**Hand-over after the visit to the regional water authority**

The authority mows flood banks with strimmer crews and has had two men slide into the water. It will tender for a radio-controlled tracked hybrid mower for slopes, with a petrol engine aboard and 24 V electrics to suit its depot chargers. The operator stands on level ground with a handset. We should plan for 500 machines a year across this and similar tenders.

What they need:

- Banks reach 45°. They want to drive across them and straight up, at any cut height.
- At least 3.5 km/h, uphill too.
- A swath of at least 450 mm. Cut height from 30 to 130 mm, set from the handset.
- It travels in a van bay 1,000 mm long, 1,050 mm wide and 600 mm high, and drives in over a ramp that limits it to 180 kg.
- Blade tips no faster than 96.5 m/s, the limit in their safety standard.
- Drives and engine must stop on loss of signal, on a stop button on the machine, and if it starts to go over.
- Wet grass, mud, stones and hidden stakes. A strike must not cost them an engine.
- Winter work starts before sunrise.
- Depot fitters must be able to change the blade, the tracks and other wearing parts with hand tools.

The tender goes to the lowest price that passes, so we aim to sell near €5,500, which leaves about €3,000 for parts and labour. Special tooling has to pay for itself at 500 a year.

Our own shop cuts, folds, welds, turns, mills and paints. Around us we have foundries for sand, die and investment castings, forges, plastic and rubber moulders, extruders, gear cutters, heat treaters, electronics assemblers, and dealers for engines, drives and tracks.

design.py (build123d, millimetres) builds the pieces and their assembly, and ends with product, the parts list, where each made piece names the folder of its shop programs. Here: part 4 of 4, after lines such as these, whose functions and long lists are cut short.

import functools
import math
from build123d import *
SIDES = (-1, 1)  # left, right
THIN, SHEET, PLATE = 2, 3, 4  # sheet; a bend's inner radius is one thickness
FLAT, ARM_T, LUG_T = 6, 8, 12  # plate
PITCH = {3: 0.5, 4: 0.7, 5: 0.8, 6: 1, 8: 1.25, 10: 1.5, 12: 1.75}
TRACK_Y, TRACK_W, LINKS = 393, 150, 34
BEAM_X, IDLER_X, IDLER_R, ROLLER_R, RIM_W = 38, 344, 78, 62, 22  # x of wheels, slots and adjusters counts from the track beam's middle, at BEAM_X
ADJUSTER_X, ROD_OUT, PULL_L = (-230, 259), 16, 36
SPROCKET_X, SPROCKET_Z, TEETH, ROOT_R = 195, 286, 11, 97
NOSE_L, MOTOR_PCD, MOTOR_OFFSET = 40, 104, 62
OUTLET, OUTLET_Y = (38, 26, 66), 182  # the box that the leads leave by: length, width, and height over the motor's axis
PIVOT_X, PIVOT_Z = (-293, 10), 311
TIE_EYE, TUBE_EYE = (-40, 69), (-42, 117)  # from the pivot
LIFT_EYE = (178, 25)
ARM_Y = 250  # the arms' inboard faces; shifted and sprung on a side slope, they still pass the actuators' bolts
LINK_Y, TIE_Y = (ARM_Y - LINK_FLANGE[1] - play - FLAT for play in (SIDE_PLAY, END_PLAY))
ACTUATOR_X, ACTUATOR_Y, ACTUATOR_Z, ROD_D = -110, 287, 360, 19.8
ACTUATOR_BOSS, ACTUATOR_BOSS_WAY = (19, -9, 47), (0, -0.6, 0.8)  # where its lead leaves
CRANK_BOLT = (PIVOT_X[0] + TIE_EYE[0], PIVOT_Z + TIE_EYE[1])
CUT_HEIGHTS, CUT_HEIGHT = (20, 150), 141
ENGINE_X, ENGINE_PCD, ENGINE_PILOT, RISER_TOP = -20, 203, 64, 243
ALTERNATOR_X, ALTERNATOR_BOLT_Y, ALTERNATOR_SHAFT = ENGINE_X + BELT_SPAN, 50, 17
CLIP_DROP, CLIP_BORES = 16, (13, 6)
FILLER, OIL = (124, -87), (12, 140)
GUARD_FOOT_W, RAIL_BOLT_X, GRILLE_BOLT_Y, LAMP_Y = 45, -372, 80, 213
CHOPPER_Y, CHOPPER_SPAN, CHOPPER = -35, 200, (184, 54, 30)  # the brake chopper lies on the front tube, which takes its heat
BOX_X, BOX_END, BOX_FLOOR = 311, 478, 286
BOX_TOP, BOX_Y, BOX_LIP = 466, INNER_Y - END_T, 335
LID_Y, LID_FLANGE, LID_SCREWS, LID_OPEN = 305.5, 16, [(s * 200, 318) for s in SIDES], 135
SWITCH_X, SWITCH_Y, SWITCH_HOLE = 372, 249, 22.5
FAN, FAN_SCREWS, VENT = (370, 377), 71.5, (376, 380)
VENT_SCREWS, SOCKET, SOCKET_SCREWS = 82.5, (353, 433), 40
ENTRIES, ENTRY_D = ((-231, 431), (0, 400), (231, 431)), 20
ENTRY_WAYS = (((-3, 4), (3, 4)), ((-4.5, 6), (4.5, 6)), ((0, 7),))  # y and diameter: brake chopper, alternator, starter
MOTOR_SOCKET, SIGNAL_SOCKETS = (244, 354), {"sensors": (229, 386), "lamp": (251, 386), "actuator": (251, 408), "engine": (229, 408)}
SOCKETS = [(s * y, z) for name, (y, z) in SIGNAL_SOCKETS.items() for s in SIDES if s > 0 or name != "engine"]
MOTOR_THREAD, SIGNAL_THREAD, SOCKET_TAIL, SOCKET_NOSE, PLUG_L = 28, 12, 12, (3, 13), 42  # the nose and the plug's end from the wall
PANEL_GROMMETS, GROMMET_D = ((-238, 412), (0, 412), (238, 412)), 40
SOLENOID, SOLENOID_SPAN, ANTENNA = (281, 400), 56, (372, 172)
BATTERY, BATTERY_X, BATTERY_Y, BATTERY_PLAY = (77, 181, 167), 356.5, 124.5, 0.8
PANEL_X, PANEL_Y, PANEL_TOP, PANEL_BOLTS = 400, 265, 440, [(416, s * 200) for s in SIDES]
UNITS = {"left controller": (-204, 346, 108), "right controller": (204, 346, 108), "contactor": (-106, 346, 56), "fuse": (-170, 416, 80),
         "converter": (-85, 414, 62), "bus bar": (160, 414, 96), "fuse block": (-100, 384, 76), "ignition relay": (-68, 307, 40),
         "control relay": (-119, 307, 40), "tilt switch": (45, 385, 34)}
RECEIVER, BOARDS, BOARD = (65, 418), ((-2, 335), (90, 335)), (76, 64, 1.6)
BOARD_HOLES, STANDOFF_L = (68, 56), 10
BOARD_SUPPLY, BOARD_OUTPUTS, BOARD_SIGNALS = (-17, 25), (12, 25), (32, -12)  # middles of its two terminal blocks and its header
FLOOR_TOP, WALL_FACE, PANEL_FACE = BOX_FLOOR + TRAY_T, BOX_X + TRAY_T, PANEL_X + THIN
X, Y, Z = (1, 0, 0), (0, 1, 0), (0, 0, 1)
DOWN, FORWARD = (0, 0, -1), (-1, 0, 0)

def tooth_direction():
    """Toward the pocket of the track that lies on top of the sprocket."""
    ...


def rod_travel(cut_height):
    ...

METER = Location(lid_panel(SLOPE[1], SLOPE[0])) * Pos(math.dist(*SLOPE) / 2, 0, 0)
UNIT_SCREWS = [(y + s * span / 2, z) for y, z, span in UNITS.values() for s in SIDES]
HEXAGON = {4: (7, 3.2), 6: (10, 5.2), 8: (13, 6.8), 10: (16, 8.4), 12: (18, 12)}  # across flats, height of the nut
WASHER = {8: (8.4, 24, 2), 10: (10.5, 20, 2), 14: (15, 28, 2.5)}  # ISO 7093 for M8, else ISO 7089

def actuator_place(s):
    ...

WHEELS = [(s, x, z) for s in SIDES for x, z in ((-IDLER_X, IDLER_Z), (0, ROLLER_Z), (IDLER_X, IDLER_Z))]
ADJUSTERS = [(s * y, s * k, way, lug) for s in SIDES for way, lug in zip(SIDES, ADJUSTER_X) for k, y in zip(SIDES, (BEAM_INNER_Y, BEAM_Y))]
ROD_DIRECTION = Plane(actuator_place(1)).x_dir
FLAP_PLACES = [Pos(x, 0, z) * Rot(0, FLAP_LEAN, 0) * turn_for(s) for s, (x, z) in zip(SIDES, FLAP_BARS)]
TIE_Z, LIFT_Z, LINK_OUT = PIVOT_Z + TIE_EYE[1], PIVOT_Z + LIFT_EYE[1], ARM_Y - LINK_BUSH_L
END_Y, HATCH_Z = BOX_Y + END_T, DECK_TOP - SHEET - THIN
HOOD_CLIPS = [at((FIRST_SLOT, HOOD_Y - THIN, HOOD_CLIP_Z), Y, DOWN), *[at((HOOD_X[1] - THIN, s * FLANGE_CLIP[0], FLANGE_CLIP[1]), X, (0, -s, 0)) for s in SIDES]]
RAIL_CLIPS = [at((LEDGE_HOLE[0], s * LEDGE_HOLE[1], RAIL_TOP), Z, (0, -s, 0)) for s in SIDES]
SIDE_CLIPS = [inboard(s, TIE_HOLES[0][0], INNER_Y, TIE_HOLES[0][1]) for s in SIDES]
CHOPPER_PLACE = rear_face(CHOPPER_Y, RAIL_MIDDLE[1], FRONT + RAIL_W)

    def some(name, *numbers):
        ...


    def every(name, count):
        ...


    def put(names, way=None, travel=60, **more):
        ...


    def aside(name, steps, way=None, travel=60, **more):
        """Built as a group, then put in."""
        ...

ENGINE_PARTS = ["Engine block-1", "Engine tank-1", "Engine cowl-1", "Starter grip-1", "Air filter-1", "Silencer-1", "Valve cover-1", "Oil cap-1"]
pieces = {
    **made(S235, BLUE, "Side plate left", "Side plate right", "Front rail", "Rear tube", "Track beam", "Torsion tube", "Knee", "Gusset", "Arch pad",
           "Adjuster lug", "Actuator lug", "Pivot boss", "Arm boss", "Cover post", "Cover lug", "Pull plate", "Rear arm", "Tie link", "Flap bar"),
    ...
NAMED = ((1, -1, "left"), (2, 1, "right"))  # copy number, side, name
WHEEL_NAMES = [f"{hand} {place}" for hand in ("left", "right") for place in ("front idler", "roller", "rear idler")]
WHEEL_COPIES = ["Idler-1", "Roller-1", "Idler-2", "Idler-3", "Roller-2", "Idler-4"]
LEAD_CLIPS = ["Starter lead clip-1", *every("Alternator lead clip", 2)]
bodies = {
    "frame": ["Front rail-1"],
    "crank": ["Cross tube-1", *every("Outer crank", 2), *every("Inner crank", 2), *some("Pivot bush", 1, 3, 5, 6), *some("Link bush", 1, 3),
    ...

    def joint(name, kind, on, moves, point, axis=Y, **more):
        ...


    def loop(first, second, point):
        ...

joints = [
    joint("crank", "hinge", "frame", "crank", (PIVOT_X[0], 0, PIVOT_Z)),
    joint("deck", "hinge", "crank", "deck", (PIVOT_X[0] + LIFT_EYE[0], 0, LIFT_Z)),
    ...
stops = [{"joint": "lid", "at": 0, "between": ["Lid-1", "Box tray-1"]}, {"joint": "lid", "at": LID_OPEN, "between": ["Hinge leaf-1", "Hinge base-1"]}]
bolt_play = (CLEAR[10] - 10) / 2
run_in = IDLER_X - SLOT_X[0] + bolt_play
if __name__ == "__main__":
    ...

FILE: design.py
    for k, (name, copy, (s, x, z)) in enumerate(zip(WHEEL_NAMES, WHEEL_COPIES, WHEELS)):
        carrier, beam, pair = "frame", f"Track beam-{1 + (s > 0)}", (2 * k + 1, 2 * k + 2)
        if x:
            carrier, adjusters, settings = f"{name} axle", (2 * int(copy[-1]) - 1, 2 * int(copy[-1])), []
            bodies[carrier] = [f"Axle-{k + 1}", f"Wheel spacer-{k + 1}", f"Axle collar-{k + 1}", *some("Axle bolt", *pair),
                               *some("Wheel bearing inner ring", *pair)]
            for m, bolt, leg in zip(adjusters, pair, ("inner", "outer")):
                y, face, way, lug = ADJUSTERS[m - 1]
                (jack, lock), adjuster, jack_nut = (2 * m, 2 * m - 1)[::way], f"{name} {leg} adjuster", f"{name} {leg} nut"
                bodies[adjuster] = [f"Pull plate-{m}", f"Adjuster rod-{m}", f"Adjuster nut-{lock}", f"Adjuster washer-{lock}"]
                bodies[jack_nut] = [f"Adjuster nut-{jack}", f"Adjuster washer-{jack}"]
                # Until the axle bolt clamps it, an adjuster swivels on that bolt by its rod's play in the lug
                swivel = round(math.degrees(bolt_play / (IDLER_X - abs(lug) + LUG_T / 2)), 2)
                free = IDLER_X - PULL_L - abs(lug) - LUG_T / 2 - WASHER[10][2] - HEXAGON[10][1]
                settings += [joint(adjuster, "hinge", carrier, adjuster, (BEAM_X + x, y, z), range=[-swivel, swivel], holds_by=[f"Axle bolt-{bolt}", f"Pull plate-{m}"]),
                             joint(jack_nut, "screw", adjuster, jack_nut, (BEAM_X + lug, y + face * ROD_OUT, z), (way, 0, 0), pitch=PITCH[10],
                                   range=[0, round(360 * free / PITCH[10])])]
            joints += [joint(f"{name} tension", "slide", "frame", carrier, (BEAM_X + x, s * TRACK_Y, z), (way, 0, 0), range=[-run_in, 0],
                             holds_by=[f"Pull plate-{m}", beam], after={f"{name} {leg} nut": math.ceil(run_in / PITCH[10]) * 360 for leg in ("inner", "outer")}), *settings]
            stops += [{"joint": f"{name} tension", "at": -run_in, "between": [f"Axle bolt-{pair[1]}", beam]},
                      {"joint": f"{name} tension", "at": 0, "between": [f"Adjuster washer-{lock}", f"Adjuster lug-{m}"]}]
        joints.append(joint(name, "hinge", carrier, name, (BEAM_X + x, s * TRACK_Y, z), (0, -1, 0)))
    loops, drives = [], [{"joint": "blade", "by": ["Engine block-1", "Crankshaft-1"], "rated": 13, "peak": 14, "speed": 18000}]
    couples = [{"follows": "alternator", "drive": "blade", "between": ["Alternator pulley-1", "Engine pulley-1"], "belt": "Belt-1"}]
    for n, s, hand in NAMED:
        bodies |= {
            f"{hand} sprocket": [f"{name}-{n}" for name in ("Sprocket", "Gearmotor shaft", "Sprocket key", "End washer", "Sprocket bolt",
                                                            "Stub bearing outer ring")],
            f"{hand} arm": [f"Rear arm-{n}", f"Tie bolt-{n}", *[f"{name}-{2 * n}"
                    for name in ("Pivot bush", "Link bush", "Tie bush", "Tie washer", "Tie nut", "Hanger bolt")]],
            f"{hand} tie": [f"Tie link-{n}", *some("Cable tie", 2 * n - 1, 2 * n)],
            f"{hand} actuator": [f"Actuator-{n}", f"Actuator cap-{n}"],
            f"{hand} rod": [f"Actuator rod-{n}", f"Rod end-{n}", f"Eye bolt-{2 * n}", f"Eye nut-{2 * n}"],
            f"{hand} lid screw": [f"Lid screw-{n}"],
        }
        joints += [
            joint(f"{hand} track", "hinge", "frame", f"{hand} sprocket", (SPROCKET_X, s * TRACK_Y, SPROCKET_Z), (0, -1, 0)),
            joint(f"{hand} actuator", "hinge", "frame", f"{hand} actuator", (ACTUATOR_X, s * ACTUATOR_Y, ACTUATOR_Z)),
            joint(f"{hand} lift", "slide", f"{hand} actuator", f"{hand} rod", (ACTUATOR_X, s * ACTUATOR_Y, ACTUATOR_Z), ROD_DIRECTION,
                  range=[round(rod_travel(h), 1) for h in CUT_HEIGHTS]),
            joint(f"{hand} arm", "hinge", "frame", f"{hand} arm", (PIVOT_X[1], s * (ARM_Y + ARM_T / 2), PIVOT_Z)),
            joint(f"{hand} tie", "hinge", "crank", f"{hand} tie", (CRANK_BOLT[0], s * (TIE_Y + FLAT / 2), TIE_Z)),
            joint(f"{hand} lid screw", "screw", "frame", f"{hand} lid screw", (BOX_END, *LID_SCREWS[n - 1]), X, pitch=PITCH[5], range=[0, 3600],
                  comes_out=True),
        ]
        loops += [
            loop(f"{hand} rod", "crank", (CRANK_BOLT[0], s * ACTUATOR_Y, TIE_Z)),
            loop(f"{hand} tie", f"{hand} arm", (PIVOT_X[1] + TIE_EYE[0], s * (TIE_Y + FLAT / 2), TIE_Z)),
            loop("deck", f"{hand} arm", (PIVOT_X[1] + LIFT_EYE[0], s * (LINK_Y + FLAT / 2), LIFT_Z)),
        ]
        couples += [{"follows": WHEEL_NAMES[k], "drive": f"{hand} track", "between": [WHEEL_COPIES[k], f"Sprocket-{n}"], "belt": f"Track-{n}"}
                    for k in range(3 * n - 3, 3 * n)]
        drives += [{"joint": f"{hand} track", "by": [f"Gearmotor-{n}", f"Gearmotor shaft-{n}"], "rated": 64, "peak": 100, "speed": 600, "brake": True},
                   {"joint": f"{hand} lift", "by": [f"Actuator-{n}", f"Actuator rod-{n}"], "rated": 1500, "peak": 1800, "speed": 7}]

    # All welds are MIG but the hood's, which is TIG with 5356 wire; the adjuster rods take stainless filler.
    welds = [("Rear tube-1", "Box tray-1"), *[("Deck-1", part) for part in ("Baffle-1", *every("Hanger", 4))],
             *[(f"Pull plate-{k}", f"Adjuster rod-{k}") for k in range(1, 9)]]
    CLINCHED = {"Electrics plate-1": every("Standoff", 8) + every("Unit nut", len(UNIT_SCREWS)) + every("Floor nut", 2), "Deck-1": every("Hatch nut", 8),
                "Box tray-1": every("Lid nut", 2) + every("Base nut", 4) + every("Solenoid nut", 2) + every("Clamp nut", 4), "Lid-1": every("Leaf nut", 4),
                "Box end left-1": every("Socket nut", 2), "Box end right-1": every("Vent nut", 4)}
    presses = [*[("Blade adapter-1", dowel) for dowel in every("Blade dowel", 2)], *zip(every("Axle", 6), every("Axle collar", 6)),
               *[(sheet, part) for sheet, parts in CLINCHED.items() for part in parts],  # the sheet flows into a groove in each shank
               *[(copy, f"Wheel bearing outer ring-{2 * k + j}") for k, copy in enumerate(WHEEL_COPIES) for j in (1, 2)]]
    for n, s, hand in NAMED:
        plate, beam, pair = f"Side plate {hand}-1", f"Track beam-{n}", (2 * n - 1, 2 * n)
        welds += [(plate, part) for part in ("Front rail-1", "Rear tube-1", beam, f"Box end {hand}-1", f"Cover post-{n}", *some("Gusset", *pair),
                                             *some("Actuator lug", *pair), f"Pivot boss-{n}", f"Arm boss-{n}")]
        welds += [(beam, part) for part in (f"Arch pad-{n}", f"Torsion tube-{n}", *some("Adjuster lug", *range(4 * n - 3, 4 * n + 1)))]
        welds += [(plate, f"Torsion tube-{n}"), *[(f"Knee-{n}", part) for part in (plate, f"Torsion tube-{n}", "Rear tube-1")]]
        welds += [("Box tray-1", f"Box end {hand}-1"), ("Box tray-1", f"Cover lug-{n}"), (f"Arch-{n}", f"Arch foot-{n}"), (f"Arch-{n}", f"Stub axle-{n}"),
                  ("Cross tube-1", f"Outer crank-{n}"), ("Cross tube-1", f"Inner crank-{n}"), ("Grille-1", f"Lamp hood {hand}-1"),
                  ("Hood roof-1", f"Hood side-{n}")]
        presses += [(f"Inner crank-{n}", f"Pivot bush-{2 * n - 1}"), (f"Rear arm-{n}", f"Pivot bush-{2 * n}"), (f"Outer crank-{n}", f"Pivot bush-{4 + n}"),
                    (f"Sprocket-{n}", f"Stub bearing outer ring-{n}"),
                    (plate, f"Cable clip-{n}"),  # barbs on its stem hold it in the hole
                    *[(f"Arch pad-{n}", dowel) for dowel in some("Arch dowel", *pair)]]
    bonds = [("Electrics plate-1", "Receiver-1"), ("Lid-1", "Lid seal-1"), ("Lid-1", "Antenna-1"), *zip(every("Battery clamp", 4),
             every("Battery pad", 4))]  # adhesive tape
    ties = zip(some("Tie link", 1, 1, 2, 2), every("Cable tie", 4))
    joins = [[*pair, kind] for kind, pairs in (("weld", welds), ("press", presses), ("glue", bonds), ("tie", ties), ("snap", [("Lid-1", "Voltmeter-1")]))
             for pair in pairs]

    # Order of assembly
    def across(s):
        return 0, s, 0

    order = [put("Front rail-1"), put("Side plate left-1", across(-1)), put("Rear tube-1", Y), put("Side plate right-1", Y)]
    for n, s, hand in NAMED:
        pair = (2 * n - 1, 2 * n)
        beam = [put(f"Track beam-{n}"), put(some("Adjuster lug", 4 * n - 3, 4 * n - 1), across(-s)), put(some("Adjuster lug", 4 * n - 2, 4 * n), across(s))]
        order += [put([f"Pivot boss-{n}", f"Arm boss-{n}"], across(-s)), *aside(f"{hand} beam", beam, DOWN), put(f"Torsion tube-{n}", across(-s)), put(f"Knee-{n}", X),
                  put(some("Gusset", *pair), across(s), 120), put([f"Arch pad-{n}", f"Cover post-{n}", *some("Actuator lug", *pair)], Z, 200)]
    order += aside("box", [put("Box tray-1"), put(every("Lid nut", 2), FORWARD, 20), put(every("Base nut", 4), X, 20), put(every("Solenoid nut", 2), FORWARD, 20),
                           put(every("Clamp nut", 4), DOWN, 20),
                           *aside("left end", [put("Box end left-1"), put(every("Socket nut", 2), Y)], across(-1)),
                           *aside("right end", [put("Box end right-1"), put(every("Vent nut", 4), across(-1))], Y), put(every("Cover lug", 2), FORWARD)], Z, 100)
    for k, (name, copy, (s, x, z)) in enumerate(zip(WHEEL_NAMES, WHEEL_COPIES, WHEELS)):
        def bearing(j):
            return [f"Wheel bearing {ring_name} ring-{2 * k + j}" for ring_name in ("outer", "inner")]

        order += aside(name, [put(copy), put(bearing(1), across(-s)), put(f"Wheel spacer-{k + 1}", across(s)), put(bearing(2), across(s)),
                              put(f"Axle-{k + 1}", across(s), 100), put(f"Axle collar-{k + 1}", across(-s))], DOWN, 160)
        for m, (y, face, way, lug) in enumerate(ADJUSTERS, 1):
            if x == way * IDLER_X and s * y > 0:
                (near, far), back = (2 * m, 2 * m - 1)[::way], (-way, 0, 0)
                order += aside(f"adjuster {m}", [put(f"Pull plate-{m}"), put(f"Adjuster rod-{m}", (way, 0, 0), 130), put(f"Adjuster nut-{near}", back, 130),
                                                 put(f"Adjuster washer-{near}", back, 130)], (way, 0, 0), 220)
                order += [put(f"Adjuster {part}-{far}", path=[[-70 * way, 0, 0], [0, 60 * face, 0]]) for part in ("washer", "nut")]
        order += [put(f"Axle bolt-{2 * k + 1}", across(-s), 40), put(f"Axle bolt-{2 * k + 2}", across(s), 40)]
    for n, s, hand in NAMED:
        order += [put(f"Cable clip-{n}", across(-s)), put(f"Rail clip-{n}", Z, 200), put(f"Rail clip bolt-{n}", Z, 200),
                  put([f"Gearmotor-{n}", f"Gearmotor outlet-{n}", f"Gearmotor shaft-{n}"], path=[[0, -138 * s, 0], [0, 0, 300]]),
                  put(some("Gearmotor bolt", *range(4 * n - 3, 4 * n + 1)), across(s)),
                  put(f"Sprocket key-{n}", tooth_direction()), put(f"Sprocket-{n}", across(s), 120), put(f"End washer-{n}", across(s), 80),
                  put(f"Sprocket bolt-{n}", across(s), 80),
                  put([f"Stub bearing outer ring-{n}", f"Stub bearing inner ring-{n}"], across(s)),
                  put(f"Arch shim-{n}", across(s)),
                  *aside(f"{hand} arch", [put(f"Arch foot-{n}"), put(f"Arch-{n}", Z), put(f"Stub axle-{n}", across(-s))], across(s), 80),
                  put(some("Arch bolt", *range(3 * n - 2, 3 * n + 1)), Z, 40), put(some("Arch dowel", 2 * n - 1, 2 * n), Z, 250),
                  put(f"Track-{n}", in_place="wound")]  # an endless band, worked over the wheels with the idlers run in
    order += [*aside("guard", [put("Grille-1"), put(["Lamp hood left-1", "Lamp hood right-1"], Z, 130)], Z), put(every("Guard bolt", 2), Z, 150),
              put("Brake chopper-1", X), put(every("Chopper bolt", 2), X)]
    for n, s, hand in NAMED:
        order += aside(f"{hand} lamp", [put(f"Lamp bracket-{n}"), put([f"Lamp-{n}", f"Lamp lens-{n}"], Z), put(f"Lamp screw-{2 * n - 1}", across(-1)),
                                        put(f"Lamp screw-{2 * n}", Y)], path=[[80, 0, 0], [0, 0, 200]])
    order += [put(every("Lamp bolt", 2), DOWN, 100),
              put(["Cable entry left-1", "Cable entry middle-1", "Cable entry right-1", "Starter solenoid-1"], X, 20), put(every("Solenoid screw", 2), X, 20),
              put(every("Motor socket", 2) + every("Signal socket", len(SOCKETS)), FORWARD, 20),
              put(every("Motor socket nut", 2) + every("Signal socket nut", len(SOCKETS)), X, 20),
              put("Fan-1", Y), put(["Fan grille-1", "Charge socket-1"], across(-1)), put([*every("Fan screw", 4), *every("Socket screw", 2)], across(-1)),
              put(every("Fan nut", 4), Y), put("Vent-1", Y), put(every("Vent screw", 4), Y)]
    order += aside("electrics", [put("Electrics plate-1"), put(every("Standoff", 8) + every("Unit nut", len(UNIT_SCREWS)), FORWARD),
                                 put(every("Floor nut", 2), Z), put(every("Grommet", 3), X),
                                 put([*every("Speed controller", 2), "Contactor-1", "Fuse-1", "Fuse block-1", "Ignition relay-1", "Control relay-1",
                                      "Tilt switch-1", "Converter-1", "Bus bar-1", "Receiver-1", *every("Relay board", 2)], X),
                                 put([*every("Unit screw", len(UNIT_SCREWS)), *every("Board screw", 8)], X)], Z, 200)
    order += [put(every("Floor bolt", 2), DOWN, 100)]
    power = [put("Riser-1"), put([*ENGINE_PARTS, "Crankshaft-1"], Z, 120), put(every("Engine bolt", 4), DOWN),
             put(["Alternator-1", "Alternator shaft-1"], Z, 200),
             put(every("Alternator bolt", 2), DOWN), put("Crank key-1", path=[[0, 10, 0], [0, 0, -100]]),
             put("Alternator key-1", path=[[10, 0, 0], [0, 0, -100]]),
             put(["Engine pulley-1", "Alternator pulley-1"], DOWN, 100), put("Pulley nut-1", DOWN),
             put("Belt-1", in_place="wound")]  # an endless belt, laid on with the alternator slid forward
    hood = [put("Hood roof-1"), put(every("Hood side", 2), DOWN)]
    for k, (clip, place) in enumerate(zip(LEAD_CLIPS, HOOD_CLIPS), 1):
        hood += [put(clip, Plane(place).z_dir, 20), put(f"Clip bolt-{k}", -Plane(place).z_dir, 20), put(f"Clip nut-{k}", Plane(place).z_dir, 20)]
    cutter = [put("Deck-1"), put("Baffle-1", DOWN, 100), put(every("Hatch nut", 8), Z), put(every("Hanger", 4), Z)]
    for n, s, hand in NAMED:
        cutter += [put(some("Link bush", 2 * n - 1, 2 * n), across(s)),
                   *aside(f"{hand} arm", [put(f"Rear arm-{n}"), put(f"Pivot bush-{2 * n}", across(s))], across(s)), put(f"Hanger bolt-{2 * n}", across(-s))]
    cutter += [*aside("power", power, Z, 200), put(every("Riser bolt", 6), DOWN, 100), put(every("Riser nut", 6), Z, 16),
               put(["Belt cover-1", "Service hatch-1"], DOWN, 100), put(every("Hatch bolt", 8), DOWN, 100), *aside("hood", hood, path=[[12, 0, 0], [0, 0, 300]]),
               put(every("Hood bolt", 4), DOWN, 100),
               *[put(some("Hood nut", n, n + 2), path=[[0, 0, 16], [0, 70 * s, 0], [0, 0, 300]]) for n, s, hand in NAMED],
               *aside("adapter", [put("Blade adapter-1"), put(every("Blade dowel", 2), DOWN)], DOWN, 100), put("Blade-1", DOWN), put("Blade washer-1", DOWN),
               put("Blade bolt-1", DOWN)]
    for n, s, hand in NAMED:
        way, hanging = tuple(Plane(FLAP_PLACES[n - 1]).x_dir), -Plane(FLAP_PLACES[n - 1]).z_dir
        cutter += aside(f"flap {n}", [put(f"Flap bar-{n}"), put(f"Flap-{n}", way), put(f"Flap strip-{n}", way),
                                      put(some("Flap screw", *range(5 * n - 4, 5 * n + 1)), way)], hanging, 100)
    cutter += [put(some("Flap bolt", 1, 3), across(-1)), put(some("Flap bolt", 2, 4), Y)]
    order += aside("cutter", cutter, DOWN, 520)
    order += aside("crank", [put("Cross tube-1"), *[put(f"{plate}-{n}", across(s), 100) for plate in ("Inner crank", "Outer crank") for n, s, hand in NAMED],
                             *[step for n, s, hand in NAMED for step in (put(f"Pivot bush-{2 * n - 1}", path=[[0, 14 * s, 0], [0, 0, -60]]),
                                                                         put(f"Pivot bush-{4 + n}", path=[[0, -14 * s, 0], [0, 0, -60]]))]],
                   path=[[22, 0, 0], [0, 0, 200]])
    for n, s, hand in NAMED:
        pair, inward, outward = (2 * n - 1, 2 * n), across(-s), across(s)

        def from_inside(names, travel, rearward=0):
            return put(names, path=[[0, -travel * s, 0], *[[rearward, 0, 0]] * bool(rearward), [0, 0, 200]])

        order += [put(f"Crank pin-{n}", outward, 90), put(f"Arm pin-{n}", outward, 200), from_inside(some("Pin washer", *pair), 12),
                  put(some("Pin clip", *pair), path=[[-20, 0, 0], [0, 0, 200]]), put(f"Hanger bolt-{2 * n - 1}", inward, 24)]
        order += aside(f"{hand} actuator", [put([f"Actuator-{n}", f"Actuator cap-{n}", f"Actuator rod-{n}"]), put(f"Rod end-{n}", ROD_DIRECTION),
                                            put(f"Eye bolt-{2 * n}", outward),
                                            put(f"Eye nut-{2 * n}", inward), put(f"Crank spacer-{n}", outward)],
                       turn={"at": [CRANK_BOLT[0], 0, TIE_Z], "axis": list(Y), "angle": -20}, path=[[70, 0, 0], [0, 0, 150]])
        order += [put(f"Eye bolt-{2 * n - 1}", outward), from_inside(f"Eye nut-{2 * n - 1}", 11), put([f"Crank bolt-{n}", f"Tie bolt-{n}"], outward, 100),
                  *[from_inside(names, 26, 40) for names in (some("Tie bush", *pair), f"Tie link-{n}", some("Tie washer", *pair), some("Tie nut", *pair))],
                  put(some("Cable tie", *pair), in_place="tied")]
    order += [put(every("Motor plug", 2) + every("Signal plug", len(SOCKETS)), FORWARD, 20), put(every("Battery", 2), Z, 200)]
    for k in range(1, 5):
        order += aside(f"clamp {k}", [put(f"Battery clamp-{k}"), put(f"Battery pad-{k}", DOWN, 20)], Z, 200)
    order += [put(every("Clamp bolt", 4), Z, 200)]
    order += aside("lid", [put("Lid-1"), put(every("Leaf nut", 4), DOWN), put([*every("Hinge base", 2), *every("Hinge leaf", 2)], FORWARD),
                           put(every("Leaf screw", 4), Z), put(["Stop switch-1", "Stop button-1"], Z), put(["Main switch-1", "Switch knob-1"], Z),
                           put(every("Switch nut", 2), DOWN), put("Voltmeter-1", Plane(METER).z_dir), put("Antenna-1", Z), put("Lid seal-1", DOWN)], Z, 200)
    order += [put(every("Base screw", 4), FORWARD, 20), put(every("Lid screw", 2), X), put("Top cover-1", path=[[-12, 0, 0], [0, 0, 80]]),
              put(every("Cover bolt", 4), Z)]

    # Supply rails
    #   BAT, 24 V: two 12 V blocks in series, on 25 mm2 to the fuse box. The minus returns on the bus bar. The box's four ways:
    #     125 A to the contactor (25 mm2) and the starter solenoid's contact (16 mm2; the starter takes 50 A);
    #     50 A from the alternator (28 V 35 A, 10 mm2), which so stays on the battery when another fuse blows;
    #     40 A to the brake chopper (4 mm2), which burns what the motors give back downhill (29 A at most) and holds the rail under 30 V;
    #     30 A to the fuse block and the control relay (4 mm2). The charging socket comes in by the block's 7.5 A fuse.
    #   COIL, 24 V 0.6 A (fuse 5 A): through the main switch, the stop button and the tilt switch to the coils of contactor and control relay.
    #     Each of the three cuts DRIVE and CONTROL, so that both brakes close and the engine stops.
    #   DRIVE, 24 V, 74 A rated and 116 A peak: behind the contactor, on 16 mm2 to the two speed controllers' power stages and nothing else.
    #     Each (60 A) feeds its gearmotor (37 A rated, 58 A peak) by three cores of 10 mm2. The battery gives what a climb asks over 35 A.
    #   CONTROL, 24 V 12 A: from the battery through the control relay, so that motors which run on downhill cannot keep it alive.
    #     Fuse 5 A: fan, voltmeter, converter, and the controllers' key inputs, which supply their logic, Hall sensors and brakes (1 A each).
    #     Fuse 15 A, and 7.5 A on each relay board for its leads of 0.75 mm2: board 1 reverses both actuators (2 A each). Board 2 gives the
    #     solenoid's coil (2 A) a timed pulse; while the handset says run, it lights the lamps (1.5 A), and holds the ignition relay in and the
    #     fuel valve open (0.3 A). At rest, or without a signal, the relay grounds the ignition and the valve shuts; a broken lead shuts it too.
    #   RADIO, 5 V 3 A: from the converter to the receiver, whose six channels go to the controllers and the relay boards.
    #     Its antenna stands on the lid.
    # Gearmotors, actuators, lamps and engine plug into the box's front wall; the heavy single leads have ring lugs, and split entries.
    RED, DARK = "#b02020 rubber", "black rubber"
    # Ways through the grommets of the electrics plate: outboard and up from the middle
    WAYS = {"phase 0": (-6.5, -13), "phase 1": (0, -14.5), "phase 2": (6.5, -13), "sensors": (-8, -5.5), "lamp": (11, -6), "actuator": (13, 0),
            "starter": (7, 11), "engine": (-1, -2), "solenoid": (6, 2), "chopper plus": (-1, -1), "chopper minus": (3.5, -3),
            "fan plus": (10, 6), "fan minus": (8, 4), "socket plus": (5, 12), "socket minus": (2, 9), "alternator plus": (-4.5, -10),
            "alternator minus": (4.5, -10), "coil out": (-13, 2), "coil back": (-11, -4), "meter plus": (8, -2), "meter minus": (12, -4), "antenna": (13, 4)}

    def on(body, *points):
        return [(body, point) for point in points]

    def cable(d, finish, *way):
        """Points are on the frame unless on() names another body; at each the cable heads midway between its two legs."""
        way = [step if isinstance(step[0], str) else ("frame", step) for step in way]
        spots = [Vector(point) for _, point in way]
        legs = [(after - before).normalized() for before, after in zip(spots, spots[1:])]
        headings = [(before + after).normalized() for before, after in zip(legs[:1] + legs, legs + legs[-1:])]
        return {"d": d, "finish": finish, "through": [[body, list(point), [round(v, 3) for v in heading]] for (body, point), heading in zip(way, headings)]}

    def spot(place, *point):
        return tuple(round(v, 1) for v in (place * Pos(*point)).position)

    def stud(name, across_plate, up, height):
        y, z, _ = UNITS[name]
        return PANEL_FACE + height, y + across_plate, z + up

    def board_terminal(k, middle, pole=0):
        return PANEL_X + STANDOFF_L + BOARD[2], BOARDS[k][0] + middle[0] + 5.08 * pole, BOARDS[k][1] + middle[1]

    def through_plate(s, name):
        """Forward from behind the electrics plate; s is 0 for the middle grommet."""
        (y, z), (outboard, up) = PANEL_GROMMETS[1 + s], WAYS[name]
        return [(PANEL_X + step, y + (s or 1) * outboard, z + up) for step in (7, -5)]

    def through_entry(s, k):
        """Forward and a little downward, so that water runs away from the box."""
        y, z = ENTRIES[1 + s]
        return [(BOX_X + 0.5 + 3 * step, y + ENTRY_WAYS[1 + s][k][0], z + 0.8 * step) for step in (1, -1)]

    def through_clip(place, bore, dx=0, dz=0):
        return [spot(place, CLIP_DROP + dx, step, bore / 2 + THIN + dz) for step in (-9, 9)]

    def to_socket(s, name):
        y, z = SIGNAL_SOCKETS[name]
        return [(BOX_X + SOCKET_TAIL + step, s * y, z) for step in (8, 0)]

    def from_plug(s, name):
        y, z = SIGNAL_SOCKETS[name]
        return [(BOX_X - PLUG_L - step, s * y, z) for step in (0, 8)]

    def pole(s, outer):
        return BATTERY_X - BATTERY[0] / 2 + 11, s * (BATTERY_Y + outer * (BATTERY[1] / 2 - 13)), FLOOR_TOP + BATTERY[2] - 11

    def lid_terminal(y, i, j):
        return SWITCH_X + 4.5 * i, y + 4.5 * j, BOX_TOP - 46

    def sided(s, *points):
        return [(x, s * y, z) for x, y, z in points]

    def along_rail(s, outboard, up):
        """One of a bundle: forward over the ledge, in under it, and round below the crank to the front tube."""
        def beside(*points):
            return sided(s, *[(x, y + outboard, z + up) for x, y, z in points])

        clip = [spot(SIDE_CLIPS[s > 0], step, s * up, CLIP_BORES[0] / 2 + THIN - outboard) for step in (5, -5)]
        return [*beside((192, 261, 373), (144, 272, 352)), *through_clip(RAIL_CLIPS[s > 0], CLIP_BORES[0], -outboard, up)[::-s],
                *beside((31, 283, 339), (-21, 275, 340), (-52, 262, 327), (-84, 274, 315), (-125, 291, 316)), *clip,
                *beside((-262, 292, 298), (-300, 284, 275), (-326, 250, 245))]

    battery_in = stud("fuse", -22, 10, 24)
    chopper_fuse, alternator_fuse, auxiliary_fuse, main_fuse = (stud("fuse", 17 * k - 25.5, -11, 24) for k in range(4))
    live, switched = (stud("contactor", 12 * s, 8, 62) for s in SIDES)
    coil = [stud("contactor", 12 * s, -14, 58) for s in SIDES]
    tilt = [stud("tilt switch", 6 * s, 0, 19) for s in SIDES]
    minus = [stud("bus bar", 16 * k, 0, 22) for k in range(-2, 3)]
    receiver = (PANEL_FACE + 9, RECEIVER[0] + 17, RECEIVER[1])
    solenoid = [(WALL_FACE + 38, SOLENOID[0], SOLENOID[1] + 11 * s) for s in SIDES]
    feeds = [stud("fuse block", 26 * s, 0, 24) for s in SIDES]
    coil_fuse, socket_fuse, small_fuse, relay_fuse = (stud("fuse block", 10 * k - 15, -7.5, 24) for k in range(4))
    fan, charger = (FAN[0], 25 - BOX_Y, FAN[1] + 37), (SOCKET[0], 24 - END_Y, SOCKET[1])
    chopper = [spot(CHOPPER_PLACE, 12 - CHOPPER[0] / 2, 10 * s, CHOPPER[2] - 6) for s in SIDES]
    alternator = [(ALTERNATOR_X + 20, 18 * s, RISER_TOP + 148) for s in SIDES]
    cables = [
        # Batteries, fuse box, contactor and speed controllers
        cable(9, RED, pole(-1, -1), (329, -20, 443), (329, 20, 443), pole(1, -1)),
        cable(9, RED, pole(-1, 1), (335, -216, 439), (349, -228, 434), (378, -232, 426), (402, -228, 419), (417, -216, 419), (423, -205, 421), battery_in),
        cable(9, DARK, pole(1, 1), (336, 217, 438), (347, 226, 432), (376, 230, 423), (403, 228, 421), (416, 219, 419), (423, 205, 416), minus[4]),
        cable(9, RED, main_fuse, (457, -135, 379), live),
        cable(7, RED, switched, (468, -121, 347), (464, -151, 358), stud("left controller", 32, 31, 46)),
        cable(7, RED, switched, (468, -57, 356), (466, 125, 361), stud("right controller", -32, 31, 46)),
        cable(7, DARK, minus[0], (441, 102, 392), (456, 58, 377), (465, -150, 383), (457, -175, 379), stud("left controller", 16, 31, 46)),
        cable(7, DARK, minus[2], (440, 169, 395), stud("right controller", -16, 31, 46)),
        cable(4, RED, auxiliary_fuse, (433, -146, 391), feeds[0]),
        cable(4, RED, feeds[0], (438, -135, 366), (443, -135, 332), stud("control relay", -8, 6, 34)),
        cable(4, RED, stud("control relay", 8, 6, 34), (446, -88, 315), (444, -70, 345), feeds[1]),
        # Converter, fan and charging socket
        cable(2.5, RED, stud("converter", 0, -8, 18), (432, -89, 394), small_fuse),
        cable(2.5, DARK, stud("converter", 14, -8, 18), (426, -48, 394), (426, 0, 388), (426, 90, 396), (430, 150, 402), minus[3]),
        cable(3, DARK, stud("converter", 24, 0, 10), (415, -40, 424), (418, 0, 436), (428, 55, 428), (425, 78, 421), receiver),  # two cores
        cable(2, RED, fan, (380, -260, 416), *through_plate(-1, "fan plus")[::-1], (432, -232, 416), (446, -180, 408), (441, -112, 388), small_fuse),
        cable(2, DARK, fan, (378, -259, 414), *through_plate(-1, "fan minus")[::-1], (430, -230, 413), (440, -180, 414), (434, -100, 408), (431, 1, 382),
              (424, 94, 398), (441, 151, 402), minus[3]),
        cable(2.5, RED, charger, (361, -259, 433), (378, -246, 427), *through_plate(-1, "socket plus")[::-1], (427, -227, 431), (442, -179, 422),
              (437, -125, 398), socket_fuse),
        cable(2.5, DARK, charger, (359, -257, 428), (378, -243, 422), *through_plate(-1, "socket minus")[::-1], (430, -226, 426), (435, -178, 420),
              (432, -100, 413), (429, 2, 395), (432, 92, 405), (445, 154, 412), minus[3]),
        # Brake chopper
        cable(4, DARK, chopper_fuse, (424, -222, 409), *through_plate(-1, "chopper plus"), (351, -233, 427), *through_entry(-1, 0), (271, -252, 415),
              *along_rail(-1, 2, 3.6), (-339, -193, 251), (-336, -155, 277), chopper[0]),
        cable(4, DARK, minus[1], (442, 121, 400), (442, 3, 393), (444, -149, 399), (436, -223, 403), *through_plate(-1, "chopper minus"), (354, -232, 420),
              *through_entry(-1, 1), (263, -233, 428), *along_rail(-1, -2.2, 3.6), (-336, -200, 260), (-331, -157, 291), chopper[1]),
        # Starter and engine. Between box and hood their leads hang in a loop that is 60 longer than the lowest cut needs
        cable(7, DARK, main_fuse, (440, -117, 404), (451, -40, 396), (454, 191, 404), (435, 234, 418), *through_plate(1, "starter"), (378, 264, 414), solenoid[1]),
        cable(7, DARK, solenoid[0], (357, 267, 402), (354, 245, 425), (334, 234, 435), *through_entry(1, 0), (263, 227, 419), (215, 208, 395), (197, 205, 347),
              (188, 186, 317), (187, 160, 318), (189, 140, 358), (176, 140, 392), *on("deck", *through_clip(HOOD_CLIPS[0], CLIP_BORES[0], 3),
              (105, 158, 393), (90, 182, 310), (30, 206, 262), (-44, 204, 277), (ENGINE_X - 53, 176, 300))),
        cable(5, DARK, board_terminal(1, BOARD_OUTPUTS, -1), (430, 111, 387), (427, 146, 392), (431, 223, 412), *through_plate(1, "solenoid"), (360, 247, 406),
              (WALL_FACE + 20, SOLENOID[0] - 18, SOLENOID[1])),  # two cores
        cable(5, DARK, board_terminal(1, BOARD_OUTPUTS, 1), (432, 92, 359), (446, 40, 331), (447, -34, 304), stud("ignition relay", 8, -6, 34)),  # two cores
        cable(6, DARK, stud("ignition relay", 8, 6, 34), (450, -34, 319), (453, 37, 346), (452, 126, 377), (439, 216, 403), *through_plate(1, "engine"),
              (360, 231, 408), *to_socket(1, "engine")),  # four cores: ignition, fuel valve and their returns
        cable(6, DARK, *from_plug(1, "engine"), (222, 223, 392), (196, 216, 345), (180, 195, 312), (176, 165, 318), (184, 150, 351), (193, 141, 392), (178, 139, 407),
              *on("deck", *through_clip(HOOD_CLIPS[0], CLIP_BORES[0], -3.5), (105, 142, 407), (81, 151, 370), (ENGINE_X + 80, 129, 352))),  # the same four
        # Alternator. Its leads hang in a U behind the hood, which rolls as the deck goes down
        *[cable(6, DARK, *start, *through_plate(0, f"alternator {name}"), *sided(s, (363, 6, 409), (334, 6, 411)), *through_entry(0, k),
                *sided(s, (299, 5, 392), (293, 7, 373), (298, 15, 301), (298, 36, 259), (295, 78, 257), (291, 101, 300)),
                *on("deck", *through_clip(HOOD_CLIPS[1 + k], CLIP_BORES[1])[::-s], *sided(s, (288, 99, 410), (256, 53, 426)), alternator[k]))
          for k, s, name, start in ((0, -1, "plus", (alternator_fuse, (427, -149, 415), (427, -69, 411), (424, -16, 403))),
                                    (1, 1, "minus", (minus[1], (434, 109, 421), (431, 56, 404), (425, 17, 402))))],
        cable(6, DARK, *on("deck", alternator[1], (220, 52, 386), (200, 76, 340), (160, 70, 280), (110, 50, 270), (ENGINE_X + 88, 38, 270))),  # engine's earth
        cable(4, DARK, *on("deck", (ENGINE_X + FILLER[0] - 24, FILLER[1] - 6, 468), (72, -112, 462), (70, -120, 446), (82, -116, 434),
                           (ENGINE_X + FILLER[0] - 6, FILLER[1] - 20, 432))),  # fuel cap's tether
        # Leads to the lid hang in a loop between the batteries
        cable(3, RED, coil_fuse, (436, -104, 398), (432, -70, 420), (420, -28, 418), *through_plate(0, "coil out"), (380, -24, 388), (368, -26, 335), (338, -26, 337),
              *on("lid", (341, -24, 420), (343, -14, 454), (342, 22, 460), (340, 60, 459), (340, 200, 459), (344, 226, 452), (356, 236, 424),
                  lid_terminal(SWITCH_Y, -1, -1))),
        cable(3, RED, *on("lid", lid_terminal(SWITCH_Y, 1, -1), (386, 236, 424), (390, 229, 448), (390, 218, 460), (390, 204, 460), (390, 45, 460),
                          (390, 31, 460), (390, 20, 448), (386, 13, 424), lid_terminal(0, 1, 1))),
        cable(3, RED, *on("lid", lid_terminal(0, -1, -1), (354, -13, 405)), (343, -17, 335), (362, -17, 315), (381, -17, 335), (381, -13, 394),
              *through_plate(0, "coil back")[::-1], (423, 6, 400), (423, 26, 388), tilt[0]),
        cable(3, RED, tilt[1], (436, 44, 376), (450, 0, 364), (460, -62, 342), coil[1]),
        cable(3, DARK, coil[0], (468, -106, 320), (462, -40, 322), (450, 110, 340), (440, 132, 392), minus[0]),
        cable(3, DARK, coil[1], (462, -100, 314), (452, -108, 303), stud("control relay", 8, -6, 34)),  # two cores
        *[cable(2, finish, *on("lid", spot(METER, 0, dy, -14), *[(x, y + dy, z) for x, y, z in ((420, 6, 416), (413, 14, 432), (402, 20, 452), (356, 20, 454))]),
                *[(x, y + dy, z) for x, y, z in ((343, 17, 420), (346, 17, 340), (372, 17, 338), (382, 14, 396))], *through_plate(0, f"meter {name}")[::-1], *end)
          for dy, finish, name, end in ((0, RED, "plus", ((418, 0, 408), (432, -40, 384), (436, -78, 378), small_fuse)),
                                        (2.5, DARK, "minus", ((420, 26, 398), (424, 90, 399), (427, 150, 404), minus[3])))],
        cable(2, DARK, *on("lid", (*ANTENNA, BOX_TOP), (373, 165, 462), (375, 150, 458), (376, 60, 459), (371, 33, 458), (352, 26, 443)), (339, 26, 400), (346, 26, 338),
              (374, 26, 340), (383, 20, 404), *through_plate(0, "antenna")[::-1], (421, 26, 419), (422, 43, 419), (PANEL_FACE + 15, RECEIVER[0] - 14, RECEIVER[1])),  # coaxial
        # Relay boards, and the speed controllers' key and radio inputs
        cable(4, RED, relay_fuse, (436, -66, 372), (428, -30, 372), board_terminal(0, BOARD_SUPPLY, 0.5)),
        cable(4, RED, relay_fuse, (441, -66, 368), (438, 10, 368), (428, 62, 369), board_terminal(1, BOARD_SUPPLY, 0.5)),
        cable(4, DARK, minus[1], (435, 104, 389), (426, 33, 381), (426, -6, 374), board_terminal(0, BOARD_SUPPLY, -0.5)),
        cable(4, DARK, minus[1], (424, 116, 392), (422, 84, 378), board_terminal(1, BOARD_SUPPLY, -0.5)),
        cable(3, DARK, receiver, (428, 78, 410), (442, 56, 372), (432, 36, 330), board_terminal(0, BOARD_SIGNALS)),
        cable(3, DARK, receiver, (422, 88, 414), (442, 110, 362), (431, 121, 334), board_terminal(1, BOARD_SIGNALS)),
        cable(3, DARK, receiver, (429, 71, 414), (440, 20, 389), (438, -59, 387), (437, -159, 390), (433, -195, 392), stud("left controller", 0, 42, 26)),
        cable(3, DARK, receiver, (422, 91, 414), (444, 150, 403), (433, 195, 397), stud("right controller", 0, 42, 26)),
        cable(2.5, RED, small_fuse, (431, -121, 393), (433, -176, 396), stud("left controller", 12, 42, 26)),
        cable(2.5, RED, small_fuse, (440, -63, 382), (447, 30, 380), (434, 120, 385), (431, 178, 392), stud("right controller", -12, 42, 26)),
        # From the boards to the sockets of actuators and lamps, two cores each
        cable(5, DARK, board_terminal(0, BOARD_OUTPUTS, -1), (428, -2, 366), (449, -61, 378), (450, -160, 398), (440, -228, 406), *through_plate(-1, "actuator"),
              *to_socket(-1, "actuator")),
        cable(5, DARK, board_terminal(0, BOARD_OUTPUTS, 1), (432, 26, 363), (454, 90, 378), (447, 159, 398), (435, 230, 411), *through_plate(1, "actuator"),
              *to_socket(1, "actuator")),
        cable(5, DARK, board_terminal(1, BOARD_OUTPUTS, 1), (436, 94, 354), (454, 30, 370), (456, -150, 394), (440, -230, 398), *through_plate(-1, "lamp"),
              (360, -251, 394), *to_socket(-1, "lamp")),
        cable(5, DARK, board_terminal(1, BOARD_OUTPUTS, 1), (425, 123, 369), (446, 156, 379), (438, 231, 398), *through_plate(1, "lamp"), (360, 250, 394),
              *to_socket(1, "lamp")),
    ]
    outlet_x, outlet_top, PHASE_PITCH = SPROCKET_X + MOTOR_OFFSET, SPROCKET_Z + OUTLET[2], 6.5
    phase_ways = [[(441, 219, 390), (424, 228, 396), (373, 234, 389), (349, 237, 363)], [(442, 228, 389), (426, 238, 396), (375, 240, 387), (350, 243, 362)],
                  [(441, 243, 390), (425, 248, 398), (375, 246, 389), (349, 250, 362)]]
    for n, s, hand in NAMED:
        controller = f"{hand} controller"
        for k, way in enumerate(phase_ways):
            (y, z), bend = (MOTOR_SOCKET[0] + PHASE_PITCH * (k - 1), MOTOR_SOCKET[1]), 20 + PHASE_PITCH * k
            sweep = [(round(BOX_X - PLUG_L - bend * math.sin(a), 1), round(y - bend * (1 - math.cos(a)), 1),
                     round(z - 3 * a, 1)) for a in map(math.radians, range(0, 91, 15))]
            cables += [cable(6, DARK, stud(controller, 16 * k * s, 31, 46), *sided(s, *way[:2]), *through_plate(s, f"phase {k}"),
                             *sided(s, *way[2:], (BOX_X + SOCKET_TAIL + 6, y, z), (BOX_X + SOCKET_TAIL, y, z))),
                       cable(6, DARK, *sided(s, *sweep, (outlet_x - 3 - PHASE_PITCH * k, OUTLET_Y + OUTLET[1] / 2, outlet_top - 8)))]
        cables += [
            cable(6, DARK, stud(controller, 12 * s, 42, 26), *sided(s, (421, 224, 400)), *through_plate(s, "sensors"), *sided(s, (360, 229, 393)),
                  *to_socket(s, "sensors")),
            cable(6, DARK, *from_plug(s, "sensors"), *sided(s, (246, 223, 385), (238, 208, 382), (242, 190, 370), (outlet_x - 4, OUTLET_Y, outlet_top))),  # Hall sensors and brake
            cable(5, DARK, *from_plug(s, "actuator"), *sided(s, (204, 252, 381), (140, 270, 349)), *through_clip(RAIL_CLIPS[n - 1], CLIP_BORES[0], 2.6, -1)[::-s],
                  *sided(s, (60, 272, 342), (20, 278, 359), (-30, 289, 394)), *on(f"{hand} actuator", (-72, s * ACTUATOR_Y + 16, 418),
                  *[spot(actuator_place(s), *(Vector(ACTUATOR_BOSS) + Vector(ACTUATOR_BOSS_WAY) * reach + Vector(back, 0, 0))) for reach, back in ((24, -24),
                    (23, -13), (19, -4.5), (13, 0))])),
            cable(5, DARK, *from_plug(s, "lamp"), *along_rail(s, 2.6, -1), *sided(s, (-342, 204, 243), (-343, 168, 275), (-342, 171, 339), (RAIL_BOLT_X + 10, 186, 375))),
        ]

    product = {
        "name": "Radio-controlled tracked hybrid slope mower",
        "yearly": 500,
        "pieces": pieces,
        "bodies": bodies,
        "joins": joins,
        "joints": joints,
        "stops": stops,
        "loops": loops,
        "couples": couples,
        "drives": drives,
        "tools": [{"on": "Blade-1", "at": [ENGINE_X, 0, CUT_HEIGHT], "payload_kg": 0}],
        "cables": cables,
        "order": order,
        "show": [{"move": {"left lift": -40, "right lift": -40}, "seconds": 1.3},
                 {"move": {"blade": 1800, "left track": 400, "right track": 400}, "seconds": 2.2, "steady": True},
                 {"move": {"blade": 2880, "left track": 600, "right track": 200}, "seconds": 1.3, "steady": True},
                 {"move": {"left lift": 0, "right lift": 0}, "seconds": 1.2}],
        "spec": {"size": [910, 940, 515], "grams": 162000, "volts": 24,
                 "loads": [load for n, s, hand in NAMED for load in ({"joint": f"{hand} track", "newton_metres": 100}, {"joint": f"{hand} lift", "newtons": 1500})]},
    }
